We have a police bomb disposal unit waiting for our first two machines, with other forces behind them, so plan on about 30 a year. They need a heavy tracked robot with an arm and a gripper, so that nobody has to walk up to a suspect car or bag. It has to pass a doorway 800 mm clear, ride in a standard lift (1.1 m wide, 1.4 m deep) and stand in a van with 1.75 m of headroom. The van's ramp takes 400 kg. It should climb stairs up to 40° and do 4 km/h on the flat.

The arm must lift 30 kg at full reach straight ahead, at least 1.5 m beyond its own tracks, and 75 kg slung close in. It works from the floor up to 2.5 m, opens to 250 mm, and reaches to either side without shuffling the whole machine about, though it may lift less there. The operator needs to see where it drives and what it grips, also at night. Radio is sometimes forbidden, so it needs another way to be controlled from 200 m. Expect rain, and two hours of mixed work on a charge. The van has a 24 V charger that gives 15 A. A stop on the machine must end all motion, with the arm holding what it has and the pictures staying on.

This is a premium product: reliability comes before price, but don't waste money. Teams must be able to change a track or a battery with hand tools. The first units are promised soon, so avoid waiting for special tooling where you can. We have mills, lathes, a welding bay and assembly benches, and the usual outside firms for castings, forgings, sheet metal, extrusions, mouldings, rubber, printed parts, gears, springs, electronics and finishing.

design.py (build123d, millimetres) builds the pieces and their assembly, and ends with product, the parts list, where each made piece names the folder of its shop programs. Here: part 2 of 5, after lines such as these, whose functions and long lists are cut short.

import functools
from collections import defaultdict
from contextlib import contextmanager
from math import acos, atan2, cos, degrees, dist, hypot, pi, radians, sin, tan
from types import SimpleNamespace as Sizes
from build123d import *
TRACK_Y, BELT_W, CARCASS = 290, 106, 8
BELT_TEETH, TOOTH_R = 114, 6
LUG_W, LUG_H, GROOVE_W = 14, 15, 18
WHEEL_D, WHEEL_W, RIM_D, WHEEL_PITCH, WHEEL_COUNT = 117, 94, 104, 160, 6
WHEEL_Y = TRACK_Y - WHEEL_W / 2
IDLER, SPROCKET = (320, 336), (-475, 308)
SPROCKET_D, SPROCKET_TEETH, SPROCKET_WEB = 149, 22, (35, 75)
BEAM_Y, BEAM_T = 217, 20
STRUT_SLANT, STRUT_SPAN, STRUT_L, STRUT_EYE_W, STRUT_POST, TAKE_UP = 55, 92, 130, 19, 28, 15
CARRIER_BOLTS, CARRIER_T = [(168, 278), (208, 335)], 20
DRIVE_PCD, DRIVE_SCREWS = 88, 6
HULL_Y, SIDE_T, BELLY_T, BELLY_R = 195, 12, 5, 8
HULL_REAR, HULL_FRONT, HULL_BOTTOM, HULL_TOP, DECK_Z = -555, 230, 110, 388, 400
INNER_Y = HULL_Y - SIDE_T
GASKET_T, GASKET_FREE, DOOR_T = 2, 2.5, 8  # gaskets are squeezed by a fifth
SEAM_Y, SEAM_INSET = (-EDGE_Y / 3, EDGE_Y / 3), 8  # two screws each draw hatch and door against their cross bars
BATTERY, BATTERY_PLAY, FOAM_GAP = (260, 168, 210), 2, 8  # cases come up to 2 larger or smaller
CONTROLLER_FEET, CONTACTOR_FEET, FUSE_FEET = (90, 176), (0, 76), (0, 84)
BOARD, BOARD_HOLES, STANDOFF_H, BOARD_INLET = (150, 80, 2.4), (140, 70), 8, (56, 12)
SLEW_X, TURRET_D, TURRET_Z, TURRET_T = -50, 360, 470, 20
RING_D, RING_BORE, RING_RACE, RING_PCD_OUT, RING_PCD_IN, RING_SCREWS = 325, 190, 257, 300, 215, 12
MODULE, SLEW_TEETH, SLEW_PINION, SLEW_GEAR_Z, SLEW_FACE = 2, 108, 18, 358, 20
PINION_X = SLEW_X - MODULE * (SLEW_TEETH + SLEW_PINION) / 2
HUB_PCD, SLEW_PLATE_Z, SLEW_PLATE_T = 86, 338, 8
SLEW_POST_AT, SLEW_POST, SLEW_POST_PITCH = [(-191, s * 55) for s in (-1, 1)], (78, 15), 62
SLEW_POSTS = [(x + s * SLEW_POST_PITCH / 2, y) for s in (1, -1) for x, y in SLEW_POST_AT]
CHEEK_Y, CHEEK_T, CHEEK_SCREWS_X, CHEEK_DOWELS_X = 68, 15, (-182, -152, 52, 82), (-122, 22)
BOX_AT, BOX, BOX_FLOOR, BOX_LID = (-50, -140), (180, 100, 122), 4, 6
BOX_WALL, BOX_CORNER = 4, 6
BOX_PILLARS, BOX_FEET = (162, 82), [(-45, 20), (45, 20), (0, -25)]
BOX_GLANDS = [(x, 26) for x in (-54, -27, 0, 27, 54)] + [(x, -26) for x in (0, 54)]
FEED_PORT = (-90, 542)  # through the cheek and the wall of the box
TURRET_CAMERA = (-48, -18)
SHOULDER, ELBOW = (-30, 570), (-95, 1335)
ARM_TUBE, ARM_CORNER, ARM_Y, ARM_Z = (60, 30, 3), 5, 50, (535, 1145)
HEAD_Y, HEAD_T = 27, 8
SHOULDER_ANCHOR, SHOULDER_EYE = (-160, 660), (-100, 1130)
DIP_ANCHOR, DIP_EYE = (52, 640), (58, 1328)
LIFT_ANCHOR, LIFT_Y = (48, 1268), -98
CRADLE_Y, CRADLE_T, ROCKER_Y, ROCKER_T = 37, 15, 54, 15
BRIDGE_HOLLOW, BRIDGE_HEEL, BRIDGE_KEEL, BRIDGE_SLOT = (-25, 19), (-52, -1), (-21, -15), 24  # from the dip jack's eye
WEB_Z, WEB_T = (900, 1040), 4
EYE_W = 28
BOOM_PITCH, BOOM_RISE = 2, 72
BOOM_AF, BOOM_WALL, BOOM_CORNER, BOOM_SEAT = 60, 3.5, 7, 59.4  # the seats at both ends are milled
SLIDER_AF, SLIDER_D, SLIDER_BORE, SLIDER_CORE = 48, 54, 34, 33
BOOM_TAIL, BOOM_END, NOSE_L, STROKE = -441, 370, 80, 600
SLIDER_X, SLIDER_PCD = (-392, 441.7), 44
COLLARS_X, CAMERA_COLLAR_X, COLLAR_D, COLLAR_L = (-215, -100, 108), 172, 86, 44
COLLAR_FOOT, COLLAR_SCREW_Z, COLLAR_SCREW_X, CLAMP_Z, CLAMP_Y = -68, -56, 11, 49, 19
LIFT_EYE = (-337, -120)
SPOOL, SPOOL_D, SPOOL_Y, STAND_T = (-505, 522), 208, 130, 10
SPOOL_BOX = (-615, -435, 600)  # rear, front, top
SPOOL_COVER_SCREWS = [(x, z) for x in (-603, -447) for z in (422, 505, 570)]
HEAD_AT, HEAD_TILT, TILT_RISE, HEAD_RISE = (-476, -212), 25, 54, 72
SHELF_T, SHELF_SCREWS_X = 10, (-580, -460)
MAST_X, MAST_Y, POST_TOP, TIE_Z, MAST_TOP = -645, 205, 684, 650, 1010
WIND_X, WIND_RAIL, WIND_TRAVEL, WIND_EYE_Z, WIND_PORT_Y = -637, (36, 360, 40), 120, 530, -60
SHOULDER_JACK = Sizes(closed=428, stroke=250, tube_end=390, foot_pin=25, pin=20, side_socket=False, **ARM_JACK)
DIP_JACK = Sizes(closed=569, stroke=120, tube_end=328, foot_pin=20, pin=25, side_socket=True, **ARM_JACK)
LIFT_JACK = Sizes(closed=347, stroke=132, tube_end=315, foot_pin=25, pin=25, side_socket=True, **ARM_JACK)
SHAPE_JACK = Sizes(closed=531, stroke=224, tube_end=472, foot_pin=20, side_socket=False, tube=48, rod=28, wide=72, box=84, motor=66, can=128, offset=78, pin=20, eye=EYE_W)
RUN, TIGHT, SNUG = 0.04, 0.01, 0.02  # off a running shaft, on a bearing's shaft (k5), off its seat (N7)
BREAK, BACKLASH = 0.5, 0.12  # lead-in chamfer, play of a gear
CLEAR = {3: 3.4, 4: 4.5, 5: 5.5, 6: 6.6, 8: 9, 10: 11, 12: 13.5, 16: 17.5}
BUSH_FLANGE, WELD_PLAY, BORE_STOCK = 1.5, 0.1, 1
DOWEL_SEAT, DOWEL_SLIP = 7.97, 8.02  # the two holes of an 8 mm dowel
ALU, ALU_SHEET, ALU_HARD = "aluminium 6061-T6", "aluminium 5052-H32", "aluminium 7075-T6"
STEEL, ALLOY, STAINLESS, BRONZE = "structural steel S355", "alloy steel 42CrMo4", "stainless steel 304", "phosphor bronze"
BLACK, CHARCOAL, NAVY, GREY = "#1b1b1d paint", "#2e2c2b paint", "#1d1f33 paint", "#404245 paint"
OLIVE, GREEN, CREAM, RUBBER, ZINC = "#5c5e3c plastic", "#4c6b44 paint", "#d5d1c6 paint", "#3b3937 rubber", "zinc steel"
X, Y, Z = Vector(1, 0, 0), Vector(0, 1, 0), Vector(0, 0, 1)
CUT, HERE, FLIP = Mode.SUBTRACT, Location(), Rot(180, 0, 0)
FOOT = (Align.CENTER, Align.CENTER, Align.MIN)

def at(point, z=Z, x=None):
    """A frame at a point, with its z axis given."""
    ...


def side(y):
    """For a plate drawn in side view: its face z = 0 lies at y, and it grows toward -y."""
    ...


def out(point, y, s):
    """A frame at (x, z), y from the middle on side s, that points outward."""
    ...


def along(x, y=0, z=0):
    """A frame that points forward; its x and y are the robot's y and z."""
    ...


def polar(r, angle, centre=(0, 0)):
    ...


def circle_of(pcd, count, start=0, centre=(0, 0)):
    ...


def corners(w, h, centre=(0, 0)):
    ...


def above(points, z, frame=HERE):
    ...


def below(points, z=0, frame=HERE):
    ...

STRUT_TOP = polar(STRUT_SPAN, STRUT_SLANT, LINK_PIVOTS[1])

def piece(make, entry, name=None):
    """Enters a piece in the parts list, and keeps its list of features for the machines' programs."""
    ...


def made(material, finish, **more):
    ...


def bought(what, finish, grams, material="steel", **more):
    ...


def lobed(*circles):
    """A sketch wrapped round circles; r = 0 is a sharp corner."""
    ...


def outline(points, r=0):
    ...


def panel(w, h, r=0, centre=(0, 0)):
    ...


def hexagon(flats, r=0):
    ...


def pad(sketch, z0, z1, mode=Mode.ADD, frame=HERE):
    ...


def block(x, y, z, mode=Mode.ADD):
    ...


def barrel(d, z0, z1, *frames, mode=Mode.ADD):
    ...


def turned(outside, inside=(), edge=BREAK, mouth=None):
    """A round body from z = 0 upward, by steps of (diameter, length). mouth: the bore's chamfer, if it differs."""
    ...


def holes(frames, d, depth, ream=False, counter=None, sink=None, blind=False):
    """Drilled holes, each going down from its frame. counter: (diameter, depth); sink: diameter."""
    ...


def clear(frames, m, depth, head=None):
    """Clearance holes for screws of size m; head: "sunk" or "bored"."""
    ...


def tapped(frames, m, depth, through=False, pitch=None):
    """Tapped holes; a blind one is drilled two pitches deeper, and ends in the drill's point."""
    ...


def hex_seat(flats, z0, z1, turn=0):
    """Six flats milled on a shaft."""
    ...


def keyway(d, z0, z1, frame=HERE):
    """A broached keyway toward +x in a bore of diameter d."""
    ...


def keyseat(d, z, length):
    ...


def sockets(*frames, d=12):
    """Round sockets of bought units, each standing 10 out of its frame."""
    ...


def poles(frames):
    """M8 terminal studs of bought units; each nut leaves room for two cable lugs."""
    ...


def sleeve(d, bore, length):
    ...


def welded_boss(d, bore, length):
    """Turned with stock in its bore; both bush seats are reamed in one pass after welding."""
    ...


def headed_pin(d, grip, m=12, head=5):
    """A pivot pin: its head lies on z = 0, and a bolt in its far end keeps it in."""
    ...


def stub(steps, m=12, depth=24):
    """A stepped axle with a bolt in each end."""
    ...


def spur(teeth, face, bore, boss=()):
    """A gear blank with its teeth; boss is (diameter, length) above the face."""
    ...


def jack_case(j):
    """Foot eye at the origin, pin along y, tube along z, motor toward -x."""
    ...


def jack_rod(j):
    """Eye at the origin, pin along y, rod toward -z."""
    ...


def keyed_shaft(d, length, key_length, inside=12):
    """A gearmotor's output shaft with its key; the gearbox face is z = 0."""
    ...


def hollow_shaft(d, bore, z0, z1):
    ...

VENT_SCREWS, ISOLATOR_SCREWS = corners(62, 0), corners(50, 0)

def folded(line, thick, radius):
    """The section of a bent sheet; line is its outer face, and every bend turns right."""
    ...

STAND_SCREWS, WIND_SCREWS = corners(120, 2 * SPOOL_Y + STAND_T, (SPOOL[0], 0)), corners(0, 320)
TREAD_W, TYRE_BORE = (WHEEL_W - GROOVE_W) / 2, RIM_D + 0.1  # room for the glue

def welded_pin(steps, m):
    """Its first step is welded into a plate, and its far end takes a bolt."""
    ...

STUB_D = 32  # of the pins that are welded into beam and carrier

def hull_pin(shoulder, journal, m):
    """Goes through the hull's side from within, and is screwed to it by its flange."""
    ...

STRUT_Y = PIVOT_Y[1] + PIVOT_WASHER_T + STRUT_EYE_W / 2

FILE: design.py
@made(STEEL, CHARCOAL)
def make_idler_carrier():  # slides along the strut, straight at the belt: 15 each way changes the belt's path by 18
    low, high = (polar(s * TAKE_UP, STRUT_SLANT, bolt) for s, bolt in zip((-1, 1), CARRIER_BOLTS))
    with BuildPart() as part:
        pad(lobed((*low, 20), (262, 266, 20), (*IDLER, 29), (*high, 20), (*STRUT_TOP, 26)), 0, CARRIER_T)
        pad(outline([(218, 272), (258, 270), (292, 326), (246, 330)], 10), 0, CARRIER_T, CUT)
        for bolt in CARRIER_BOLTS:
            pad(lobed(*((*polar(s * TAKE_UP, STRUT_SLANT, bolt), 7.25) for s in (-1, 1))), 0, CARRIER_T, CUT)
        holes(above([IDLER], CARRIER_T), STUB_D, CARRIER_T, ream=True)
    return part.part


@made(STEEL, "#8a8064 paint")
def make_carrier_post():
    reach = STRUT_Y - HULL_Y - CARRIER_T
    with BuildPart() as part:
        pad(panel(STRUT_POST, STRUT_POST), 0, round(reach + 16))
        clear([along(STRUT_POST / 2, 0, reach)], 16, STRUT_POST)
    return part.part


@bought(f"eye bolt M16 x {STRUT_L}, threaded to the eye, class 8.8, DIN 444 LB", "#8a7a55 paint", 250,
        threads=[{"male": True, "d": 16, "pitch": 2, "from": [0, 0, 24], "to": [0, 0, STRUT_L]}])
def make_tension_rod():
    with BuildPart() as part:
        barrel(16, 0, STRUT_L)
        barrel(32, -STRUT_EYE_W / 2, STRUT_EYE_W / 2, side(0))
        barrel(16.1, -STRUT_EYE_W, STRUT_EYE_W, side(0), mode=CUT)
    return part.part


SHAPE_IN, SHAPE_JOURNAL = TRACK_Y - EYE_W / 2 - 0.2, (20 - RUN, EYE_W + 0.4)


@made(ALLOY, "blackened steel")
def make_jack_post():
    return hull_pin(SHAPE_IN, SHAPE_JOURNAL, 12)


@made(STEEL, BLACK)
def make_beam_pin():
    return welded_pin([(STUB_D - WELD_PLAY, SHAPE_IN - BEAM_Y), SHAPE_JOURNAL], 12)


SHAPE_UNIT = f"electric linear actuator 24 V 100 W, 4000 N, 10 mm/s, stroke {SHAPE_JACK.stroke}, self-locking, with end switches and potentiometer"


@bought(SHAPE_UNIT, CHARCOAL, 5200, "aluminium and steel")
def make_shape_jack():
    return jack_case(SHAPE_JACK)


@bought(SHAPE_UNIT, "chrome", 1500, "stainless steel")
def make_shape_rod():
    return jack_rod(SHAPE_JACK)


RIM_SCREWS, RIM_T = circle_of(123, 8), 5


@made(ALU, BLACK)
def make_sprocket():
    near, far = SPROCKET_WEB
    with BuildPart() as part:
        turned([(SPROCKET_D, TREAD_W), (118, GROOVE_W), (SPROCKET_D, TREAD_W)], [(96, near), (30, far - near), (100, WHEEL_W - far - 12), (110, 12)])
        barrel(2 * TOOTH_R + 1, 0, WHEEL_W, *above(circle_of(SPROCKET_D, SPROCKET_TEETH), 0), mode=CUT)
        holes(above(circle_of(70, 6, 30), far), 20, far - near)
        keyway(30, near, far)
        tapped(above(RIM_SCREWS, WHEEL_W), 4, 9)
    return part.part


@made(ALU, CHARCOAL)
def make_sprocket_ring():  # takes the knocks of kerbs and door frames
    with BuildPart() as part:
        barrel(136, 0, RIM_T)
        barrel(110, 0, RIM_T, mode=CUT)
        clear(above(RIM_SCREWS, RIM_T), 4, RIM_T)
    return part.part


HOUSING_Y, DRIVE_BEARINGS_Y, SEAL_Y = HULL_Y - 10, (190, 253), 267
WEB_Y = WHEEL_Y + SPROCKET_WEB[0]
SHAFT_Y = 120


@made(ALU, BLACK)
def make_drive_housing():  # seats for two 6006 bearings and the seal
    inner, outer = (y - HOUSING_Y for y in DRIVE_BEARINGS_Y)
    with BuildPart() as part:
        turned([(64, 10), (104, 10), (72, 70)], [(55 - SNUG, inner + 13), (49, outer - inner - 13), (55 - SNUG, 90 - outer)])
        clear(below(circle_of(DRIVE_PCD, DRIVE_SCREWS), 10), 8, 10)
    return part.part


@made(ALLOY, "steel")
def make_drive_shaft():
    inner, outer = DRIVE_BEARINGS_Y
    seat = SPROCKET_WEB[1] - SPROCKET_WEB[0] - 0.5
    with BuildPart() as part:
        turned([(25 - RUN, HOUSING_Y - SHAFT_Y), (30 + TIGHT, inner - 1.6 - HOUSING_Y), (28.6, 1.6),  # DIN 471 groove
                (30 + TIGHT, outer + 13 - inner), (36, WEB_Y - outer - 13), (30 - RUN, seat)], edge=0.3)
        tapped([Pos(0, 0, WEB_Y + seat - SHAFT_Y)], 12, 20)
        keyseat(25, 30, 45)
        keyseat(30, WEB_Y + 20 - SHAFT_Y, 36)
    return part.part


@bought("external circlip DIN 471, 30 x 1.5", "blackened steel", 3, "spring steel", flexible=True)
def make_shaft_circlip():
    with BuildPart() as part:
        barrel(36, 0, 1.5)
        barrel(28.6, 0, 1.5, mode=CUT)
        block((0, 20), (-2, 2), (0, 1.5), CUT)
    return part.part


@bought("double-lip shaft seal 36 x 55 x 7, NBR", "black rubber", 18, "rubber NBR")
def make_shaft_seal():
    with BuildPart() as part:
        turned([(55, 7)], [(48, 4), (36, 3)], edge=0.3)
    return part.part


TRACTION_UNIT = "traction gear motor 24 V 1 kW, 20:1 bevel gearbox, 150 rpm, 60 N m at 50 A, 100 N m for 5 minutes, hollow shaft 25, with spring brake and encoder"
TRACTION_END = along(275, 0, -63)
TRACTION_SOCKET = TRACTION_END * Pos(0, -24)


@bought(TRACTION_UNIT, BLACK, 14200, "steel and aluminium")
def make_traction_motor():
    with BuildPart() as part:
        pad(panel(120, 120, 24), -116, 0)
        barrel(104, -215, -45, TRACTION_END)
        barrel(92, -45, 0, TRACTION_END)  # brake and encoder
        barrel(40.2, -90, -4, mode=CUT)
        barrel(34, -4, 0, mode=CUT)
        tapped(above(circle_of(DRIVE_PCD, DRIVE_SCREWS), 0), 8, 16)
        sockets(TRACTION_SOCKET)
    return part.part


@bought(TRACTION_UNIT, "steel", 520)
def make_traction_output():
    return hollow_shaft(40, 25, -90, -4)


# ---------------------------------------------------------------- supply and electronics
CONTROLLER_H, CONTACTOR_H, FUSE_H, ISOLATOR_H = 42, 60, 60, 40
CONTROLLER_SOCKETS = above([(25, y) for y in (-50, -10, 30)], CONTROLLER_H)
POLES = {
    "Battery": above([(105, 45), (105, -45)], BATTERY[2]),  # plus and minus, both just behind the door
    "Traction controller": above([(-38, y) for y in range(-65, 66, 26)], CONTROLLER_H),  # minus, right motor, left motor, plus
    "Contactor": above(corners(0, 30), CONTACTOR_H),
    # From the battery: 0 in, 1 traction, 2 charge socket, 3 VAUX. From the contactor: 4 in, 5 VARM, 6 VHULL.
    "Main fuse": above([(22, 38), (22, 11), (-22, 39), (-22, 13), (22, -19), (-22, -13), (-22, -39)], FUSE_H),
    "Isolator": below(corners(30, 0), -ISOLATOR_H),
}


@bought("sealed lead-acid battery 12 V 75 Ah, M8 terminals and a moulded grip at one end", "#2b2b2b plastic", 24000, "lead and ABS")
def make_battery():
    end, top = BATTERY[0] / 2, BATTERY[2]
    with BuildPart() as part:
        pad(panel(*BATTERY[:2], 5), 0, top)
        block((end - 28, end), (-55, 55), (top - 75, top - 40), CUT)
        block((end - 28, end - 6), (-55, 55), (top - 40, top - 20), CUT)  # the fingers hook behind the lip
        poles(POLES["Battery"])
    return part.part


def foam_pad(gap):
    """Presses on a battery of any size; it is drawn squeezed."""
    with BuildPart() as part:
        pad(panel(120, 30, 2), 0, gap + 0.4)
    return part.part


@bought("self-adhesive EPDM sponge pad 120 x 30 x 12, faced with PE film", "black rubber", 7, "foam", flexible=True)
def make_battery_pad():
    return foam_pad(FOAM_GAP)


@bought("self-adhesive EPDM sponge pad 120 x 30 x 20, faced with PE film", "black rubber", 11, "foam", flexible=True)
def make_side_pad():
    return foam_pad(INNER_Y - BATTERY[1])


BAR_CLAMPS = [at((0, 10, INNER_Y + s * 119), Y, Z * s) for s in (1, -1)]


@made(ALU, "aluminium")
def make_cross_bar():  # one holds the batteries down, two carry the gaskets of door and hatch
    with BuildPart() as part:
        pad(panel(30, 20), 0, 2 * INNER_Y)
        tapped([FLIP, Pos(0, 0, 2 * INNER_Y)], 8, 17)
        tapped(BAR_CLAMPS, 3, 8)
        tapped([at((-SEAM_INSET, 10, INNER_Y + y), Y) for y in SEAM_Y] + [along(15, 0, INNER_Y + y) for y in SEAM_Y], 6, 12)
    return part.part


@bought("two-channel traction controller 24 V, 90 A a side and 180 A for 5 s, CAN, with brake outputs and encoder inputs", "aluminium", 1400, "aluminium")
def make_traction_controller():
    with BuildPart() as part:
        pad(panel(110, 190, 5), 0, 5)
        pad(panel(110, 160, 5), 5, CONTROLLER_H)
        poles(POLES["Traction controller"])
        sockets(*CONTROLLER_SOCKETS)
        clear(above(corners(*CONTROLLER_FEET), 5), 5, 5)
    return part.part


@bought("sealed contactor 200 A, coil 24 V 0.3 A", "black plastic", 430, "PBT and copper")
def make_contactor():
    with BuildPart() as part:
        pad(panel(30, 90, 6), 0, 5)
        barrel(58, 0, CONTACTOR_H)
        poles(POLES["Contactor"])
        clear(above(corners(*CONTACTOR_FEET), 5), 5, 5)
    return part.part


@bought("fuse box 32 V: a 200 A bolt-down fuse, and self-resetting breakers of 20, 5, 20 and 15 A", "black plastic", 420, "PBT and copper")
def make_main_fuse():
    with BuildPart() as part:
        pad(panel(70, 104, 5), 0, FUSE_H)
        poles(POLES["Main fuse"])
        holes(above(corners(*FUSE_FEET), FUSE_H), CLEAR[5], FUSE_H, counter=(12, FUSE_H - 5))
    return part.part


@bought("key isolator switch 24 V 250 A, IP67, with panel seal", "#a02018 plastic", 210, "PA6 and copper")
def make_isolator():
    with BuildPart() as part:
        pad(panel(64, 44, 10), -ISOLATOR_H, 0)
        barrel(22, 0, 22)
        block((-10, 10), (-4, 4), (22, 44))
        tapped(above(ISOLATOR_SCREWS, 0), 6, 12)
        poles(POLES["Isolator"])
    return part.part


@bought("sealed charging socket 24 V 25 A with screw cap and leads, M22 barrel", "black plastic", 70, "PA6 and brass",
        threads=[{"male": True, "d": 22, "pitch": 1.5, "from": [0, 0, 0], "to": [0, 0, -24]}])
def make_charge_socket():
    with BuildPart() as part:
        turned([(32, 3), (26, 6), (32, 16)], edge=1)
        barrel(22, -24, 0)
    return part.part


STOP_SOCKET = at((-10, 0, -30), -X)


@bought("sealed latching mushroom stop button 24 V 3 A, normally closed, M22 barrel, M8 socket", "#c0201a plastic", 45, "PA6",
        threads=[{"male": True, "d": 22, "pitch": 1.5, "from": [0, 0, 0], "to": [0, 0, -38]}])
def make_stop_button():
    with BuildPart() as part:
        barrel(40, 14, 28)
        fillet(part.edges().sort_by(Axis.Z)[-1], 6)
        barrel(29, 0, 14)
        barrel(22, -38, 0)
        barrel(8, -7, 2, STOP_SOCKET, mode=CUT)
    return part.part


@bought("brass back nut M22 x 1.5, 27 across flats", "nickel", 10, "brass")
def make_button_nut():
    with BuildPart() as part:
        pad(hexagon(27), 0, 5)
        tapped([Pos(0, 0, 5)], 22, 5, True, 1.5)
    return part.part


def bare_board(pegs=()):
    with BuildPart() as part:
        pad(panel(*BOARD[:2]), 0, BOARD[2])
        barrel(3.2, 0, BOARD[2], *above(corners(*BOARD_HOLES), 0), mode=CUT)
        if pegs:
            barrel(3, 0, BOARD[2], *above(pegs, 0), mode=CUT)
    return part.part


@made("FR4", "green")
def make_main_board():
    return bare_board(corners(21.7, 0, (BOARD_INLET[0], BOARD_INLET[1] - 3)))  # pegs of the Mega-Fit header


@made("FR4", "green")
def make_driver_board():
    return bare_board()


@bought("male-female hexagon standoff M3 x 8 + 4, 5.5 across flats, brass", "brass", 2, "brass",
        threads=[{"male": True, "d": 3, "pitch": 0.5, "from": [0, 0, 0], "to": [0, 0, -4]}])
def make_standoff():
    with BuildPart() as part:
        pad(hexagon(5.5), 0, STANDOFF_H)
        barrel(3, -4, 0)
        tapped([Pos(0, 0, STANDOFF_H)], 3, 6, True)
    return part.part


# ---------------------------------------------------------------- turret
RING_UNIT = "sealed four-point ball slewing bearing 190 x 325 x 50, two dowel holes in each ring"
RING_H = TURRET_Z - TURRET_T - DECK_Z
RING_STEP = 6
RING_DOWEL_ANGLE, DIAMOND_HEAD = 105, 12
OUTER_DOWELS, INNER_DOWELS = (circle_of(pcd, 2, RING_DOWEL_ANGLE) for pcd in (RING_PCD_OUT, RING_PCD_IN))  # they keep the slew gear on its centre


@bought(RING_UNIT, "steel", 9000, "bearing steel")
def make_slewing_outer_ring():
    r, top, mid = RING_RACE / 2, RING_H - RING_STEP, RING_H / 2
    with BuildPart() as part:
        revolve(Plane.XZ * outline([(r + 0.5, 0), (RING_D / 2, 0), (RING_D / 2, top), (r + 0.5, top), (r + 0.5, mid + 8), (r + 8.5, mid), (r + 0.5, mid - 8)]), Axis.Z)
        clear(above(circle_of(RING_PCD_OUT, RING_SCREWS), top), 10, top, "bored")
        holes(below(OUTER_DOWELS), DOWEL_SLIP, 14, ream=True, blind=True)
    return part.part


@bought(RING_UNIT, "steel", 7600, "bearing steel")
def make_slewing_inner_ring():  # the row of balls is the ridge
    r, mid = RING_RACE / 2, RING_H / 2
    with BuildPart() as part:
        revolve(Plane.XZ * outline([(RING_BORE / 2, RING_STEP), (r - 0.5, RING_STEP), (r - 0.5, mid - 8.9), (r + 8.4, mid), (r - 0.5, mid + 8.9), (r - 0.5, RING_H), (RING_BORE / 2, RING_H)]), Axis.Z)
        tapped(above(circle_of(RING_PCD_IN, RING_SCREWS), RING_H), 10, 24)
        holes(above(INNER_DOWELS, RING_H), DOWEL_SLIP, 14, ream=True, blind=True)
    return part.part


@bought("diamond locating pin, shank 8 m6 x 12, head 7.85 x 12, hardened", "steel", 8)
def make_diamond_pin():  # each ring's second pin: it is relieved along x, toward the first
    with BuildPart() as part:
        with BuildSketch():
            Circle(7.85 / 2)
            add(outline([(2.9, 0), (0, 5), (-2.9, 0), (0, -5)]), mode=Mode.INTERSECT)
        extrude(amount=DIAMOND_HEAD)
        barrel(8, -12, 0)
        chamfer(part.edges().sort_by(Axis.Z)[0], BREAK)
    return part.part


CHEEK_SCREWS = [(x - SLEW_X, s * (CHEEK_Y + CHEEK_T / 2)) for x in CHEEK_SCREWS_X for s in (-1, 1)]
CHEEK_DOWELS = [(x - SLEW_X, s * (CHEEK_Y + CHEEK_T / 2)) for x in CHEEK_DOWELS_X for s in (-1, 1)]
HUB_PILOT, HUB_PILOT_D, ROTOR_POCKET = 5, 70, 12
HUB_DOWELS = circle_of(HUB_PCD, 2, 30)  # they pass the slewing torque from the gear through the hub to the turret plate
BOX_SCREWS = [(BOX_AT[0] - SLEW_X + x, BOX_AT[1] + y) for x, y in BOX_FEET]
SKIRT_SCREWS = [at((*polar(TURRET_D / 2, a), TURRET_T / 2), (*polar(1, a), 0), Z) for a in (45, 135, 225, 315)]
SKIRT_T, SKIRT_DROP, SKIRT_GAP, SKIRT_PLAY = 2, RING_H - 4, 0.6, 0.4


@made(ALU, BLACK)
def make_turret_plate():
    with BuildPart() as part:
        barrel(TURRET_D, 0, TURRET_T)
        barrel(HUB_PILOT_D, 0, HUB_PILOT, mode=CUT)
        pad(panel(24.6, 24.6, 2.8), 0, ROTOR_POCKET, CUT)  # drives the slip ring's rotor from the dry side
        tapped([Pos(0, 0, TURRET_T)], 16, TURRET_T - ROTOR_POCKET, True, 1.5)
        holes(above(INNER_DOWELS + CHEEK_DOWELS + HUB_DOWELS, TURRET_T), DOWEL_SEAT, TURRET_T, ream=True)
        clear(above(circle_of(RING_PCD_IN, RING_SCREWS), TURRET_T), 10, TURRET_T, "bored")
        clear(above(circle_of(HUB_PCD, 6), TURRET_T), 8, TURRET_T, "bored")
        clear(below(CHEEK_SCREWS), 8, TURRET_T, "bored")
        tapped(above(BOX_SCREWS, TURRET_T), 6, 12)
        tapped(SKIRT_SCREWS, 5, 12)
    return part.part


@made(ALU_SHEET, BLACK)
def make_turret_skirt():  # rolled, with its seam at the rear
    with BuildPart() as part:
        section = panel(SKIRT_T, TURRET_T + SKIRT_DROP, centre=((TURRET_D + SKIRT_T) / 2 + SKIRT_PLAY, (TURRET_T - SKIRT_DROP) / 2))
        revolve(Rot(0, 0, 180 + SKIRT_GAP / 2) * (Plane.XZ * section), Axis.Z, 360 - SKIRT_GAP)
        clear([frame * Pos(0, 0, SKIRT_PLAY + SKIRT_T) for frame in SKIRT_SCREWS], 5, SKIRT_T + 1)
    return part.part


HUB_H = TURRET_Z - TURRET_T - SLEW_GEAR_Z - SLEW_FACE


@made(ALU, "aluminium")
def make_slew_hub():
    with BuildPart() as part:
        turned([(HUB_PILOT_D - 0.1, HUB_PILOT), (108, HUB_H), (HUB_PILOT_D - RUN, HUB_PILOT - 1)], [(60, HUB_H + 2 * HUB_PILOT - 1)])
        tapped(above(circle_of(HUB_PCD, 6), HUB_PILOT + HUB_H) + below(circle_of(HUB_PCD, 6), HUB_PILOT), 8, 18)
        holes(above(HUB_DOWELS, HUB_PILOT + HUB_H), DOWEL_SLIP, 14, ream=True, blind=True)
        holes(below(HUB_DOWELS, HUB_PILOT), DOWEL_SEAT, 22, ream=True, blind=True)
    return part.part


@made("steel C45", "steel")
def make_slew_gear():
    with BuildPart() as part:
        spur(SLEW_TEETH, SLEW_FACE, HUB_PILOT_D)
        clear(above(circle_of(HUB_PCD, 6), SLEW_FACE), 8, SLEW_FACE)
        holes(above(HUB_DOWELS, SLEW_FACE), DOWEL_SLIP, SLEW_FACE, ream=True)
    return part.part


PINION_BOSS = SLEW_GEAR_Z - SLEW_PLATE_Z - SLEW_PLATE_T - 2


@made(ALLOY, "steel")
def make_slew_pinion():
    with BuildPart() as part:
        spur(SLEW_PINION, SLEW_FACE + 2, 16, (30, PINION_BOSS))
        keyway(16, 0, SLEW_FACE + 2 + PINION_BOSS)
        tapped([at((-15, 0, SLEW_FACE + 2 + PINION_BOSS / 2), -X)], 5, 8, True)
    return part.part


@functools.cache
def set_screw(m, length):
    def make():
        with BuildPart() as part:
            barrel(m, -length, 0)
            pad(hexagon(m / 2), -2, 0, CUT)
        return part.part

    return piece(make, dict(bought=f"ISO4026 M{m}x{length}"), f"Set screw M{m}x{length}")


SLEW_MOTOR_SCREWS, SLIP_RING_SCREWS = corners(56, 56), corners(0, 40)


@made(STEEL, ZINC)
def make_slew_plate():
    with BuildPart() as part:
        pad(lobed((*SLEW_POSTS[2], 12), (*SLEW_POSTS[0], 12), (SLEW_X, 0, 30), (*SLEW_POSTS[1], 12), (*SLEW_POSTS[3], 12)), 0, SLEW_PLATE_T)
        holes([Pos(PINION_X, 0, SLEW_PLATE_T)], 42, SLEW_PLATE_T, ream=True)  # the motor's pilot
        holes(above(SLEW_POST_AT, SLEW_PLATE_T), DOWEL_SLIP, SLEW_PLATE_T, ream=True)
        barrel(20, 0, SLEW_PLATE_T, Pos(SLEW_X, 0), mode=CUT)
        clear(above(SLEW_POSTS, SLEW_PLATE_T), 8, SLEW_PLATE_T)
        clear(above(SLEW_MOTOR_SCREWS, SLEW_PLATE_T, Pos(PINION_X, 0)), 6, SLEW_PLATE_T)
        clear(above(SLIP_RING_SCREWS, SLEW_PLATE_T, Pos(SLEW_X, 0)), 5, SLEW_PLATE_T)
    return part.part


@made(ALU, "aluminium")
def make_slew_post():  # a dowel through deck, post and plate sets the gears' centre distance
    high = HULL_TOP - SLEW_PLATE_Z - SLEW_PLATE_T
    with BuildPart() as part:
        pad(panel(*SLEW_POST), 0, high)
        clear(above(corners(SLEW_POST_PITCH, 0), high), 8, high)
        holes([Pos(0, 0, high)], DOWEL_SLIP, high, ream=True)
    return part.part


SLEW_UNIT = "self-locking worm gear motor 24 V 100 W, 250:1, 12 rpm, 45 N m, 70 N m peak, with brake, and an overload clutch set to 100 N m"
SLEW_MOTOR_END = at((-165, 0, -42), -X)


@bought(SLEW_UNIT, GREY, 4200, "steel and aluminium")
def make_slew_motor():
    with BuildPart() as part:
        pad(panel(84, 84, 12), -78, 0)
        barrel(42 - RUN, 0, 4)
        barrel(64, -125, 0, SLEW_MOTOR_END)
        barrel(16.1, -12, 4, mode=CUT)
        tapped(above(SLEW_MOTOR_SCREWS, 0), 6, 15)
        sockets(SLEW_MOTOR_END)
    return part.part


@bought(SLEW_UNIT, "steel", 100)
def make_slew_output():
    return keyed_shaft(16, 41, 28)


SLIP_UNIT = "capsule slip ring, 2 x 30 A and 6 signal ways, with an absolute angle sensor on its rotor, and leads"
SLIP_H = 96


@bought(SLIP_UNIT, "aluminium", 380, "aluminium")
def make_slip_ring_stator():
    with BuildPart() as part:
        barrel(54, 0, SLIP_H)
        barrel(22.1, SLIP_H - 30, SLIP_H, mode=CUT)
        barrel(28.1, SLIP_H - 30, SLIP_H - 5, mode=CUT)
        tapped(below(SLIP_RING_SCREWS), 5, 11)
    return part.part


ROTOR_H = TURRET_Z - TURRET_T + ROTOR_POCKET - 1 - SLEW_PLATE_Z - SLEW_PLATE_T


@bought(SLIP_UNIT, "black plastic", 120, "PA6")
def make_slip_ring_rotor():
    with BuildPart() as part:
        barrel(22, SLIP_H - 30, SLIP_H + 4)
        barrel(28, SLIP_H - 30, SLIP_H - 5)  # the rings
        pad(panel(24, 24, 3), SLIP_H + 4, ROTOR_H)
    return part.part


CHEEK_X = (CHEEK_SCREWS_X[0] - 16, CHEEK_SCREWS_X[-1] + 20)
CHEEK_MOUNT = along(CHEEK_X[1], 506, CHEEK_T / 2)  # takes an accessory's bracket


@made(ALU_HARD, BLACK)
def make_shoulder_cheek():
    rear, front = CHEEK_X
    with BuildPart() as part:
        pad(lobed((rear, TURRET_Z, 0), (front, TURRET_Z, 0), (front - 8, 517, 8), (45, 550, -25), (SHOULDER[0] - 60, 690, 85), (SHOULDER_ANCHOR[0] - 8, 745, 30)), 0, CHEEK_T)
        barrel(26, 0, CHEEK_T, Pos(FEED_PORT), mode=CUT)
        holes(above([SHOULDER, SHOULDER_ANCHOR], CHEEK_T), 25, CHEEK_T, ream=True)
        tapped([at((x, TURRET_Z, CHEEK_T / 2), -Y) for x in CHEEK_SCREWS_X] + [CHEEK_MOUNT], 8, 18)
        holes([at((x, TURRET_Z, CHEEK_T / 2), -Y) for x in CHEEK_DOWELS_X], DOWEL_SLIP, 16, ream=True, blind=True)  # they put the two cheeks' bores in line
    return part.part


@made(ALU, BLACK)
def make_box_floor():
    with BuildPart() as part:
        pad(panel(*BOX[:2], BOX_CORNER), 0, BOX_FLOOR)
        clear(above(BOX_FEET, BOX_FLOOR), 6, BOX_FLOOR)
        clear(below(corners(*BOX_PILLARS)), 4, BOX_FLOOR, "sunk")
        tapped(above(corners(*BOARD_HOLES), BOX_FLOOR), 3, BOX_FLOOR, True)
    return part.part


BOX_PORT = at((FEED_PORT[0] - BOX_AT[0], BOX[1] / 2, FEED_PORT[1] - TURRET_Z - BOX_FLOOR - GASKET_T), Y)


def box_ring(high):
    pad(panel(*BOX[:2], BOX_CORNER), 0, high)
    pad(panel(BOX[0] - 2 * BOX_WALL, BOX[1] - 2 * BOX_WALL, BOX_CORNER - BOX_WALL), 0, high, CUT)


@made("rubber EPDM", "black rubber")
def make_box_gasket():  # the pillars set its squeeze
    with BuildPart() as part:
        box_ring(GASKET_FREE)
    return part.part


@made("aluminium 6063-T6", BLACK)
def make_box_wall():
    with BuildPart() as part:
        box_ring(BOX[2] - 2 * GASKET_T)
        holes([BOX_PORT], 14, BOX_WALL)
    return part.part


@made(ALU, "aluminium")
def make_box_pillar():
    with BuildPart() as part:
        barrel(8, 0, BOX[2])
        tapped([FLIP, Pos(0, 0, BOX[2])], 4, 12)
    return part.part


@made(ALU, BLACK)
def make_box_lid():
    with BuildPart() as part:
        pad(panel(*BOX[:2], BOX_CORNER), 0, BOX_LID)
        clear(above(corners(*BOX_PILLARS) + corners(30, 0, TURRET_CAMERA), BOX_LID), 4, BOX_LID)
        tapped(above(BOX_GLANDS, BOX_LID), 16, BOX_LID, True, 1.5)
    return part.part


TURRET_CAMERA_UNIT = "sealed arm camera 24 V 3 W, M8 socket"
TURRET_WINDOW = Pos(2, 0, 112) * Rot(0, 35, 0)
TURRET_CAMERA_SOCKET = along(27, 10, 76)


@bought(TURRET_CAMERA_UNIT, CREAM, 420, "aluminium")
def make_turret_camera():
    with BuildPart() as part:
        pad(panel(54, 48, 8), 0, 135)
        split(bisect_by=Plane(TURRET_WINDOW), keep=Keep.BOTTOM)
        pad(lobed((-22, 0, 0), (22, 0, 0), (0, 66, 22)), 0, 12, frame=side(-24))
        barrel(26, 12, 16, side(-24) * Pos(0, 60))
        pad(panel(34, 28, 4), -2, 0, CUT, TURRET_WINDOW)
        tapped(below(corners(30, 0)), 4, 9)
        sockets(TURRET_CAMERA_SOCKET)
    return part.part


@bought(TURRET_CAMERA_UNIT, "#15151c plastic", 5, "glass")
def make_turret_camera_window():
    with BuildPart() as part:
        pad(panel(34, 28, 4), -2, 0)
    return part.part


# ---------------------------------------------------------------- spool, camera head and aerials
STAND_FEET = [at((SPOOL[0] + x, DECK_Z, STAND_T / 2), -Y) for x in (-60, 60)]
SPOOL_MOTOR_SCREWS, REEL_JOURNAL = corners(44, 44), 25


@made(ALU, BLACK)
def make_drive_stand():
    rear, front, top = SPOOL_BOX
    with BuildPart() as part:
        pad(outline([(rear, DECK_Z), (front, DECK_Z), (front, top), (rear, top)], 3), 0, STAND_T)
        holes(above([SPOOL], STAND_T), REEL_JOURNAL + 3, STAND_T, ream=True)
        tapped(above(SPOOL_MOTOR_SCREWS, STAND_T, Pos(SPOOL)), 5, STAND_T, True)
        tapped(above(SPOOL_COVER_SCREWS, STAND_T), 5, STAND_T, True)
        tapped(STAND_FEET + [at((x, top, STAND_T / 2), Y) for x in SHELF_SCREWS_X], 6, 13)
    return part.part

@made(ALU, BLACK)
def make_idle_stand():
    with BuildPart() as part:
        pad(lobed((SPOOL[0] - 80, DECK_Z, 0), (SPOOL[0] + 80, DECK_Z, 0), (SPOOL[0] + 70, DECK_Z + 25, 10), (*SPOOL, 36), (SPOOL[0] - 70, DECK_Z + 25, 10)), 0, STAND_T)
        holes(above([SPOOL], STAND_T), REEL_JOURNAL + 3, STAND_T, ream=True)
        tapped(above(corners(44, 0, SPOOL), STAND_T), 5, STAND_T, True)
        tapped(STAND_FEET, 6, 13)
    return part.part


REEL_Y, REEL_T, CORE_D, CORE_WALL, WINDING_D = SPOOL_Y - BUSH_FLANGE - 0.3, 4, 150, 3, 190
CORE_PORT = along(CORE_D / 2, 0, 20)
STUB_COLLAR = (34, 4)
STUB_Y = REEL_Y - REEL_T - STUB_COLLAR[1]
STUB_L = SPOOL_Y + STAND_T - STUB_Y


@made(ALU, BLACK)
def make_reel_flange():
    with BuildPart() as part:
        barrel(SPOOL_D, 0, REEL_T)
        barrel(REEL_JOURNAL + 0.1, 0, REEL_T, mode=CUT)
        barrel(44, 0, REEL_T, *above(circle_of(94, 4), 0), mode=CUT)  # fingers reach the fibre's plug
    return part.part


@made(ALU, BLACK)
def make_reel_core():  # the drum is empty, so the fibre's inner end curves gently to the axis
    with BuildPart() as part:
        barrel(CORE_D, REEL_T - REEL_Y, REEL_Y - REEL_T)
        barrel(CORE_D - 2 * CORE_WALL, -REEL_Y, REEL_Y, mode=CUT)
        holes([CORE_PORT], 25, 6)
    return part.part


@made(ALU, "aluminium")
def make_reel_shaft():
    with BuildPart() as part:
        turned([STUB_COLLAR, (REEL_JOURNAL - 0.1, STUB_L - STUB_COLLAR[1] - 1), (12 - RUN, 31)])
        keyseat(12, STUB_L + 16, 20)
    return part.part


@made(ALU, "aluminium")
def make_reel_stub():  # the fibre's LC plug goes into it, to the rotary joint
    with BuildPart() as part:
        turned([STUB_COLLAR, (REEL_JOURNAL - 0.1, STUB_L - STUB_COLLAR[1])])
        tapped([Pos(0, 0, STUB_L)], 16, STUB_L, True)
    return part.part


@bought("tactical fibre cable 3 mm, 250 m, wound, with an LC plug on its inner end", OLIVE, 2300, "PU and aramid")
def make_fibre_winding():
    with BuildPart() as part:
        barrel(WINDING_D, REEL_T - REEL_Y, REEL_Y - REEL_T)
        barrel(CORE_D, -REEL_Y, REEL_Y, mode=CUT)
    return part.part


FIBRE_UNIT = "fibre-optic rotary joint, single channel, flanged, with an LC socket in its rotor"
ROTOR_SOCKET = Pos(0, 0, -12) * FLIP


@bought(FIBRE_UNIT, "stainless steel", 110, "stainless steel")
def make_fibre_joint():
    with BuildPart() as part:
        pad(lobed((-22, 0, 7), (0, -1, 18), (22, 0, 7), (0, 1, 18)), 0, 4)
        barrel(30, 0, 26)
        barrel(20.1, 0, 14, mode=CUT)
        barrel(REEL_JOURNAL + 1, 0, 1, mode=CUT)
        clear(above(corners(44, 0), 4), 5, 4)
    return part.part


@bought(FIBRE_UNIT, "stainless steel", 45, "stainless steel", threads=[{"male": True, "d": 16, "pitch": 2, "from": [0, 0, 0], "to": [0, 0, -12]}])
def make_fibre_joint_rotor():
    with BuildPart() as part:
        barrel(20, 0, 14)
        barrel(16, -12, 0)
        pad(panel(7, 10), -10, 0, CUT, ROTOR_SOCKET)
    return part.part


WIND_UNIT = "level-wind linear actuator with gear motor 24 V 10 W, stroke 240, 100 N, with bell-mouthed fairlead, tension sensor and CAN driver"
WIND_SOCKET, WIND_MOUTH = Pos(0, WIND_PORT_Y) * FLIP, 104


def wind_slot(play):
    """The T of the traverse's slide."""
    top = WIND_RAIL[2]
    return panel(26 + play, 10 + play, centre=(0, top - 11)) + panel(14 + play, 8, centre=(0, top - 3))


@bought(WIND_UNIT, BLACK, 1150, "aluminium")
def make_level_wind_rail():
    with BuildPart() as part:
        pad(panel(*WIND_RAIL[:2], 4), 0, WIND_RAIL[2])
        pad(wind_slot(0.2), -WIND_TRAVEL - 20, WIND_TRAVEL + 20, CUT, side(0))
        tapped(below(WIND_SCREWS), 6, 13)
        sockets(WIND_SOCKET)
    return part.part


@bought(WIND_UNIT, BLACK, 330, "aluminium")
def make_fairlead():  # lays the fibre turn by turn, and lets it out behind the radio, the masts and the tracks
    eye = at((16, 0, WIND_EYE_Z - DECK_Z), -X)
    with BuildPart() as part:
        pad(wind_slot(0), -20, 20, frame=side(0))
        pad(panel(14, 24, 3), WIND_RAIL[2], WIND_EYE_Z - DECK_Z - 8)
        with BuildSketch(Plane(eye * Plane.XZ.location)):
            with BuildLine():
                RadiusArc((14, 0), (6, 20), 30)
                Line((6, 20), (6, WIND_MOUTH - 14))
                RadiusArc((6, WIND_MOUTH - 14), (32, WIND_MOUTH + 16), 30)  # the fibre's least bend
                Polyline((32, WIND_MOUTH + 16), (32, WIND_MOUTH + 10), (12, WIND_MOUTH - 14), (12, 30), (18, 0), (14, 0))
            make_face()
        revolve(axis=Axis(eye))
    return part.part


SPOOL_UNIT = "worm gear motor 24 V 90 W, 180 rpm, 3 N m, hollow shaft 12, with slipping clutch and angle sensor"
SPOOL_LEAD = at((0, -30, 16), -Y)


@bought(SPOOL_UNIT, GREY, 1100, "steel and zinc")
def make_spool_motor():
    with BuildPart() as part:
        pad(panel(60, 60, 8), 0, 44)
        barrel(42, 0, 62, at((-30, 0, 23), -X))
        barrel(22.1, 0, 36, mode=CUT)
        holes(above(SPOOL_MOTOR_SCREWS, 44), CLEAR[5], 44, counter=(10, 8))
    return part.part


@bought(SPOOL_UNIT, "steel", 70)
def make_spool_output():
    return hollow_shaft(22, 12, 0.5, 36)


SPOOL_COVER_H = 52
SPOOL_COVER_MOUNT = [at((SPOOL_BOX[1], 585, z), X) for z in (12, 38)]  # for an accessory


@made("PA12", "#1b1b1d plastic")
def make_spool_cover():
    rear, front, top = SPOOL_BOX
    low = DECK_Z + 9
    w, h, centre = front - rear, top - 1 - low, ((front + rear) / 2, (top - 1 + low) / 2)
    with BuildPart() as part:
        pad(panel(w, h, 12, centre), 0, SPOOL_COVER_H)
        fillet(part.edges().group_by(Axis.Z)[-1], 4)
        barrel(46, 0, 8, *above([(SPOOL[0] + 18, SPOOL[1] + 6)], SPOOL_COVER_H))
        pad(panel(56, 34, 5, (-530, 436)), SPOOL_COVER_H, SPOOL_COVER_H + 3)
        pad(panel(w - 6, h - 6, 9, centre), 0, SPOOL_COVER_H - 3, CUT)
        barrel(40, -3, 5, *above([(SPOOL[0] + 18, SPOOL[1] + 6)], SPOOL_COVER_H), mode=CUT)
        barrel(12, 0, SPOOL_COVER_H - 1, *above(SPOOL_COVER_SCREWS, 0))
        block((front - 12, front - 1), (577, 593), (0, SPOOL_COVER_H - 2))
        holes(SPOOL_COVER_MOUNT, 4.2, 12)
        clear(above(SPOOL_COVER_SCREWS, SPOOL_COVER_H), 5, SPOOL_COVER_H)
        block((front - 4, front), (452, 464), (0, 28), CUT)  # the motor's lead
    return part.part


@bought("thread-forming pan head screw for plastics, 5 x 12, hexagon socket", "steel", 3, "stainless steel",
        threads=[{"male": True, "d": 5, "pitch": -1.8, "from": [0, 0, 0], "to": [0, 0, -12]}])
def make_mount_screw():
    with BuildPart() as part:
        barrel(9.5, 0, 3.5)
        fillet(part.edges().sort_by(Axis.Z)[-1], 2)
        barrel(5, -12, 0)
        pad(hexagon(3), 1.5, 3.5, CUT)
    return part.part


HEAD_SCREWS = corners(56, 56)


@made(ALU, BLACK)
def make_head_shelf():
    rear, front, inner, outer = SHELF_SCREWS_X[0] - 5, HEAD_AT[0] + 32, -SPOOL_Y - 4, HEAD_AT[1] - 32
    with BuildPart() as part:
        pad(lobed((rear, inner, 5), (rear, inner - 50, 5), (HEAD_AT[0] - 32, outer, 5), (front, outer, 5), (front, inner, 5)), 0, SHELF_T)
        clear(above([(x, -SPOOL_Y - STAND_T / 2) for x in SHELF_SCREWS_X], SHELF_T), 6, SHELF_T)
        clear(below(HEAD_SCREWS, 0, Pos(HEAD_AT)), 5, SHELF_T, "sunk")
    return part.part


HEAD_UNIT = "pan and tilt head 24 V 20 W, worm gear motors on a supply pin of their own, 6 N m, CAN, with encoders"
HEAD_SOCKET = along(36, 0, 8)


@bought(HEAD_UNIT, BLACK, 400, "aluminium")
def make_head_base():
    with BuildPart() as part:
        pad(panel(72, 72, 8), 0, 16)
        barrel(40, 16, 30)
        tapped(below(HEAD_SCREWS), 5, 12)
        sockets(HEAD_SOCKET)
    return part.part


@bought(HEAD_UNIT, CREAM, 1300, "aluminium")
def make_head_body():
    with BuildPart() as part:
        block((-48, 48), (-44, 44), (18, 96))
        fillet(part.edges(), 7)
        barrel(62, -50, 50, side(0) * Pos(0, TILT_RISE))
        barrel(40.1, 18, 30, mode=CUT)
        barrel(20.1, -50, 50, side(0) * Pos(0, TILT_RISE), mode=CUT)
    return part.part


TILT_Y, BRACKET_T = 60, 3


@bought(HEAD_UNIT, CREAM, 200, "aluminium")
def make_head_axle():
    with BuildPart() as part:
        barrel(20, -TILT_Y, TILT_Y, side(0))
        for s in (-1, 1):
            barrel(46, -9.9, 0, out((0, 0), TILT_Y, s))
            tapped(above(corners(28, 0), 0, out((0, 0), TILT_Y, s)), 4, 9.9, True)
        barrel(8, -7, 0, out((0, 0), TILT_Y, -1), mode=CUT)  # the camera's socket
    return part.part


ZOOM_SCREWS = corners(28, 0)


@made(ALU_SHEET, CREAM)
def make_head_bracket():
    y = TILT_Y + BRACKET_T
    with BuildPart() as part:
        pad(folded([(-y, -22), (-y, HEAD_RISE), (y, HEAD_RISE), (y, -22)], BRACKET_T, 4), -23, 23, frame=side(0))
        clear([at((s * y, v, 0), X * s) for s in (-1, 1) for v in (-14, 14)], 4, BRACKET_T)
        holes([at((-y, 0, 0), -X)], 17, BRACKET_T)  # the camera's plug
        clear(above(corners(0, 28), HEAD_RISE), 5, BRACKET_T)
    return part.part


ZOOM_UNIT = "sealed zoom camera 24 V with spot lamp, 15 W, M12 socket"
ZOOM_FRONT = 28
ZOOM_SOCKET, SPOT_LAMP, ZOOM_LENS = at((-92, -42, 26), -Y), along(4, 0, 98), along(ZOOM_FRONT, 0, 32)


@bought(ZOOM_UNIT, BLACK, 1300, "aluminium")
def make_zoom_camera():
    with BuildPart() as part:
        pad(panel(84, 68, 8, (0, 34)), -106, ZOOM_FRONT, frame=along(0))
        pad(panel(92, 30, 4, (0, 58)), -100, ZOOM_FRONT + 14, frame=along(0))  # sun hood
        block((ZOOM_FRONT, ZOOM_FRONT + 14), (-42, 42), (40, 69), CUT)
        block((-60, -20), (-10, 10), (70, 82))
        barrel(40, -92, -20, SPOT_LAMP)
        barrel(48, -20, 0, SPOT_LAMP)
        barrel(40, -2, 0, SPOT_LAMP, ZOOM_LENS, mode=CUT)
        tapped(below(ZOOM_SCREWS), 5, 12)
        sockets(ZOOM_SOCKET)
    return part.part


def lens():
    with BuildPart() as part:
        barrel(40, -2, 0)
    return part.part


@bought(ZOOM_UNIT, "#aab2b4 plastic", 6, "glass")
def make_zoom_glass():
    return lens()


@made(ALU, BLACK)
def make_mast_post():
    with BuildPart() as part:
        barrel(32, 0, POST_TOP - DECK_Z)
        tapped([FLIP, Pos(0, 0, POST_TOP - DECK_Z)], 12, 24)
        holes([along(16, 0, TIE_Z - DECK_Z)], CLEAR[6], 32, counter=(14.5, 4))
    return part.part


@made(ALU, GREY)
def make_mast_tie():
    with BuildPart() as part:
        barrel(14, 12 - MAST_Y, MAST_Y - 12)
        tapped([Pos(0, 0, 12 - MAST_Y) * FLIP, Pos(0, 0, MAST_Y - 12)], 6, 16)
    return part.part


AERIAL_UNIT = "video aerial 1.3 GHz in a radome, on a glass-fibre mast with M12 stud and BNC socket"
AERIAL_STUD = [{"male": True, "d": 12, "pitch": 1.75, "from": [0, 0, 0], "to": [0, 0, -20]}]
AERIAL_SOCKET = at((-14, 0, 22), -X)
RADOME_D, RADOME_BASE = 92, 14


@bought(AERIAL_UNIT, GREEN, 420, "glass fibre", threads=AERIAL_STUD)
def make_video_mast():
    with BuildPart() as part:
        turned([(28, 70), (19, MAST_TOP - POST_TOP - 70), (RADOME_D, RADOME_BASE)], edge=2)
        barrel(12, -20, 0)
        sockets(AERIAL_SOCKET, d=10)
    return part.part


MICROPHONE_Z, MICROPHONE_LEAD = 860, Pos(6, -14, 0) * FLIP


@bought("weatherproof horn microphone with its lead, on a spring clip for a mast of 19", "#6f7276 plastic", 70, "ASA")
def make_microphone():
    mouth = Pos(46, 0, 40) * Rot(0, -65, 0)
    with BuildPart() as part:
        barrel(38, 0, 62)
        fillet(part.edges().sort_by(Axis.Z)[-1], 8)
        with Locations(mouth):
            Cone(32, 9, 36, align=FOOT)
            Cone(30, 8, 28, align=FOOT, mode=CUT)
        barrel(19, 0, 70, mode=CUT)
        block((-20, 0), (-9.5, 9.5), (0, 70), CUT)
    return part.part


@bought(AERIAL_UNIT, "#e2dfd5 plastic", 180, "ASA")
def make_radome():
    with BuildPart() as part:
        barrel(RADOME_D, 0, 90)
        fillet(part.edges().sort_by(Axis.Z)[-1], 6)
    return part.part


@bought("whip aerial 430 MHz with M12 stud and BNC socket", CHARCOAL, 240, "stainless steel", threads=AERIAL_STUD)
def make_whip_aerial():
    with BuildPart() as part:
        turned([(28, 36), (9, 34), (16, 12), (5, 314), (11, 12)], edge=1.5)
        barrel(12, -20, 0)
        sockets(AERIAL_SOCKET, d=10)
    return part.part


RADIO_H, RADIO_SOCKETS = 86, [out((x, 62), 73, s) for s in (-1, 1) for x in (-12, 12)] + [out((-12, 34), 73, -1)]  # video aerial, supply, whip aerial, fibre, microphone


@bought("sealed radio and fibre link 24 V 15 W: data 430 MHz, video 1.3 GHz", BLACK, 1100, "aluminium")
def make_radio():
    with BuildPart() as part:
        pad(panel(56, 146, 6), 0, RADIO_H)
        for z in range(14, 80, 12):
            pad(panel(62, 120, 2), z, z + 4)  # cooling ribs
        sockets(*RADIO_SOCKETS)
        tapped(below(corners(0, 100)), 6, 13)
    return part.part


# ---------------------------------------------------------------- lower arm
BOSS_D, BOSS_Y = 40, CHEEK_Y - BUSH_FLANGE - 0.3
ARM_CLAMPS = [out((x, z - SHOULDER[1]), ARM_TUBE[1] / 2, s) for x, z, s in ((-15, 900, -1), (15, 900, -1), (0, 1060, 1))]


def arm_tube(clamps):
    deep, wide, wall = ARM_TUBE
    low, high = (z - SHOULDER[1] for z in ARM_Z)
    with BuildPart() as part:
        pad(panel(deep, wide, ARM_CORNER), low, high)
        pad(panel(deep - 2 * wall, wide - 2 * wall, ARM_CORNER - wall), low, high, CUT)
        holes([at((0, wide / 2, 0), Y)], BOSS_D, wide)
        tapped(clamps, 3, wall, True)
    return part.part


@made(STEEL, BLACK)
def make_right_arm_tube():
    return arm_tube(ARM_CLAMPS[:2])


@made(STEEL, BLACK)
def make_left_arm_tube():
    return arm_tube(ARM_CLAMPS[2:])


@made(STEEL, BLACK)
def make_shoulder_boss():
    return welded_boss(BOSS_D - 0.2, 28, 2 * BOSS_Y)


@made(STEEL, BLACK)
def make_head_plate():
    front = SHOULDER[0] + ARM_TUBE[0] / 2 - 14
    with BuildPart() as part:
        pad(lobed((front - 30, 1050, 6), (front, 1050, 6), (front, 1134, 6), (-22, 1192, -23), (*ELBOW, 28), (*SHOULDER_EYE, 23)), 0, HEAD_T)
        holes(above([ELBOW], HEAD_T), 25, HEAD_T, ream=True)
        holes(above([SHOULDER_EYE], HEAD_T), 20, HEAD_T, ream=True)
    return part.part


@made(STEEL, BLACK)
def make_jack_lug():
    with BuildPart() as part:
        pad(lobed((SHOULDER[0] - 14, 606, 6), (SHOULDER[0] + 34, 606, 6), (*DIP_ANCHOR, 21), (SHOULDER[0] - 14, 684, 6)), 0, HEAD_T)
        holes(above([DIP_ANCHOR], HEAD_T), 20, HEAD_T, ream=True)
    return part.part


@made(STEEL, BLACK)
def make_arm_web():
    with BuildPart() as part:
        pad(panel(2 * ARM_Y + 10, WEB_Z[1] - WEB_Z[0], 4), 0, WEB_T)
    return part.part


@bought("ribbed tube plug 60 x 30", "black plastic", 9, "LDPE")
def make_tube_plug():
    deep, wide, wall = ARM_TUBE
    with BuildPart() as part:
        pad(panel(deep, wide, ARM_CORNER), 0, 3)
        pad(panel(deep - 2 * wall, wide - 2 * wall, ARM_CORNER - wall), -12, 0)
    return part.part


@made(ALLOY, "steel")
def make_shoulder_pin():
    return headed_pin(25, 2 * (CHEEK_Y + CHEEK_T))


@made(ALU, BLACK)
def make_anchor_spacer():
    return sleeve(34, 25.2, CHEEK_Y - EYE_W / 2 - 0.3)


@made(ALLOY, "steel")
def make_jack_pin():
    return headed_pin(20, 2 * (HEAD_Y + HEAD_T))


@made(ALU, BLACK)
def make_eye_spacer():
    return sleeve(28, 20.2, HEAD_Y - EYE_W / 2 - 0.3)


ROCKER_OUT = ROCKER_Y + ROCKER_T


@made(ALLOY, "steel")
def make_elbow_pin():
    return headed_pin(25, 2 * ROCKER_OUT + 0.4)


@made(STEEL, BLACK)
def make_rocker_bridge():  # makes one fork of both plates, and holds the dip jack's eye; it passes between cradle and head plates
    with BuildPart() as part:
        pad(lobed((0, 0, 17), (*BRIDGE_HOLLOW, -11), (*BRIDGE_HEEL, 7), (*BRIDGE_KEEL, 9)), -ROCKER_Y, ROCKER_Y)
        pad(panel(2 * BRIDGE_SLOT, EYE_W + 1, 5.5), -30, 30, CUT, side(0))
        holes([Pos(0, 0, ROCKER_Y)], 25, 2 * ROCKER_Y, ream=True)
    return part.part


DIP_LOBE, LIFT_PIN = 22.5, 36
ROCKER_LOCK = along(DIP_EYE[0] + DIP_LOBE, DIP_EYE[1], ROCKER_T / 2)  # a set screw locks each plate to the pin


@made(STEEL, BLACK)
def make_rocker_plate():
    with BuildPart() as part:
        pad(lobed((*ELBOW, 26), (-30, 1268, 22), (*LIFT_ANCHOR, 30), (*DIP_EYE, DIP_LOBE)), 0, ROCKER_T)
        holes(above([ELBOW], ROCKER_T), 28, ROCKER_T, ream=True)
        holes(above([LIFT_ANCHOR], ROCKER_T), LIFT_PIN, ROCKER_T, ream=True)
        holes(above([DIP_EYE], ROCKER_T), 25, ROCKER_T, ream=True)
        tapped([ROCKER_LOCK], 5, 11, True)
    return part.part


LIFT_IN, LIFT_JOURNAL = -LIFT_Y - EYE_W / 2 - 0.2, (25 - RUN, EYE_W + 0.4)


@made(STEEL, BLACK)
def make_rocker_stub():  # solid, and welded on both faces of its plate: 95 MPa at the jack's 15 kN
    return welded_pin([(LIFT_PIN - RUN, LIFT_IN - ROCKER_Y + 8), LIFT_JOURNAL], 12)


CRADLE_OUT, TAIL_PIN = CRADLE_Y + CRADLE_T, 34


@made(ALLOY, "steel")
def make_tail_pin():  # 180 MPa at the jack's 15 kN
    return stub([(TAIL_PIN - RUN, 2 * CRADLE_OUT - 0.5), (38, LIFT_IN - CRADLE_OUT), LIFT_JOURNAL])


@made(ALU, BLACK)
def make_tail_spacer():
    return sleeve(44, TAIL_PIN + 0.2, 2 * CRADLE_Y)


def arm_jack(j):
    return f"electric linear actuator 24 V 200 W, 15000 N at 8 mm/s, 12 mm/s idle, stroke {j.stroke}, with no-back brake, overload cut-out, end switches and potentiometer"


@bought(arm_jack(SHOULDER_JACK), "#2f3129 paint", 3900, "aluminium and steel")
def make_shoulder_jack():
    return jack_case(SHOULDER_JACK)


@bought(arm_jack(SHOULDER_JACK), "#6c6a5e paint", 1000, "stainless steel")
def make_shoulder_rod():
    return jack_rod(SHOULDER_JACK)


@bought(arm_jack(DIP_JACK), BLACK, 3600, "aluminium and steel")
def make_dip_jack():
    return jack_case(DIP_JACK)


@bought(arm_jack(DIP_JACK), "chrome", 1300, "stainless steel")
def make_dip_rod():
    return jack_rod(DIP_JACK)


@bought(arm_jack(LIFT_JACK), BLACK, 3600, "aluminium and steel")
def make_lift_jack():
    return jack_case(LIFT_JACK)


@bought(arm_jack(LIFT_JACK), "chrome", 800, "stainless steel")
def make_lift_rod():
    return jack_rod(LIFT_JACK)


# ---------------------------------------------------------------- boom
CRADLE_SCREWS = [(x + s * COLLAR_SCREW_X, COLLAR_SCREW_Z) for x in COLLARS_X for s in (-1, 1)]


def cradle_plate(screws):
    """Its screws are sunk, as the rocker passes close outside it."""
    rear, front, top = COLLARS_X[0] - 18, COLLARS_X[-1] + 14, COLLAR_SCREW_Z + 4
    with BuildPart() as part:
        pad(lobed((*LIFT_EYE, 29), (-200, -150, -52), (0, -BOOM_RISE, 28), (90, -112, -40), (front, top - 8, 8), (front, top + 2, 8), (rear, top, 10)), 0, CRADLE_T)
        holes(above([(0, -BOOM_RISE)], CRADLE_T), 28, CRADLE_T, ream=True)
        holes(above([LIFT_EYE], CRADLE_T), TAIL_PIN, CRADLE_T, ream=True)
        clear(screws, 8, CRADLE_T, "sunk")
    return part.part


@made(ALU_HARD, BLACK)
def make_right_cradle_plate():
    return cradle_plate(above(CRADLE_SCREWS, CRADLE_T))


@made(ALU_HARD, BLACK)
def make_left_cradle_plate():
    return cradle_plate(below(CRADLE_SCREWS))


@made(ALU, CHARCOAL)
def make_boom_collar():
    half, slit = COLLAR_L / 2, 7
    with BuildPart() as part:
        with BuildSketch() as section:
            Circle(COLLAR_D / 2)
            add(panel(2 * CRADLE_Y, -COLLAR_FOOT, 3, (0, COLLAR_FOOT / 2)))
            add(panel(2 * CLAMP_Y, 30, 3, (0, CLAMP_Z - 5)))
            fillet([v for v in section.vertices() if abs(dist((v.X, v.Y), (0, 0)) - COLLAR_D / 2) < 0.01 and abs(v.Y) > 1], 4)
            add(hexagon(BOOM_AF + 0.1, 4), mode=CUT)
            add(panel(slit, 50, centre=(0, CLAMP_Z)), mode=CUT)
        extrude(amount=half, both=True)
        tapped([at((s * CRADLE_Y, COLLAR_SCREW_Z, z), X * s) for s in (-1, 1) for z in (-COLLAR_SCREW_X, COLLAR_SCREW_X)], 8, 18)
        clear([at((-CLAMP_Y, CLAMP_Z, 0), -X)], 8, CLAMP_Y - slit / 2)
        tapped([along(CLAMP_Y, CLAMP_Z)], 8, CLAMP_Y - slit / 2, True)
    return part.part


@bought("die-cast ratchet handle with ball end and M8 stud 40 long", BLACK, 95, "zinc", threads=[{"male": True, "d": 8, "pitch": 1.25, "from": [0, 0, 0], "to": [0, 0, -40]}])
def make_clamping_lever():
    with BuildPart() as part:
        turned([(14, 10), (19, 22)], edge=1)
        barrel(8, -40, 0)
        pad(lobed((4, 24, 5), (74, 40, 4)), -5, 5, frame=side(0))
        barrel(13, -6, 6, side(0) * Pos(74, 40))
    return part.part


TUBE_SCREWS_X = (BOOM_TAIL + 14, BOOM_END - NOSE_L / 4)
BOOM_SEATS = [(BOOM_TAIL, BOOM_TAIL + 27), (BOOM_END - NOSE_L / 2 - 1, BOOM_END)]


def flats_at(z, reach, angles=(90, 270)):
    """Frames that point out of a hexagon's flats."""
    return [at((*polar(reach, a), z), (*polar(1, a), 0), Z) for a in angles]


@made(ALU, "#17181b paint")
def make_boom_tube():
    with BuildPart() as part:
        pad(hexagon(BOOM_AF, BOOM_CORNER), BOOM_TAIL, BOOM_END)
        pad(hexagon(BOOM_AF - 2 * BOOM_WALL, BOOM_CORNER - BOOM_WALL), BOOM_TAIL, BOOM_END, CUT)
        for seat, x in zip(BOOM_SEATS, TUBE_SCREWS_X):  # the tips of the screws in tail case and nose bush peg the tube
            hex_seat(BOOM_SEAT, *seat)
            holes(flats_at(x, BOOM_SEAT / 2), 6.1, BOOM_WALL)
    return part.part


SLIDER_SCREWS = circle_of(SLIDER_PCD, 6)


@made(ALU, "anodised aluminium")
def make_inner_tube():  # its six flats are milled on a round tube
    with BuildPart() as part:
        barrel(SLIDER_D, *SLIDER_X)
        hex_seat(SLIDER_AF, *SLIDER_X)
        barrel(SLIDER_CORE, *SLIDER_X, mode=CUT)
        holes([Pos(0, 0, SLIDER_X[0]) * FLIP, Pos(0, 0, SLIDER_X[1])], SLIDER_BORE, 100, ream=True, blind=True)
        tapped(below(SLIDER_SCREWS[::2], SLIDER_X[0]) + above(SLIDER_SCREWS, SLIDER_X[1]), 4, 14)
    return part.part


NOSE_AF = 78  # also of the tail case's socket
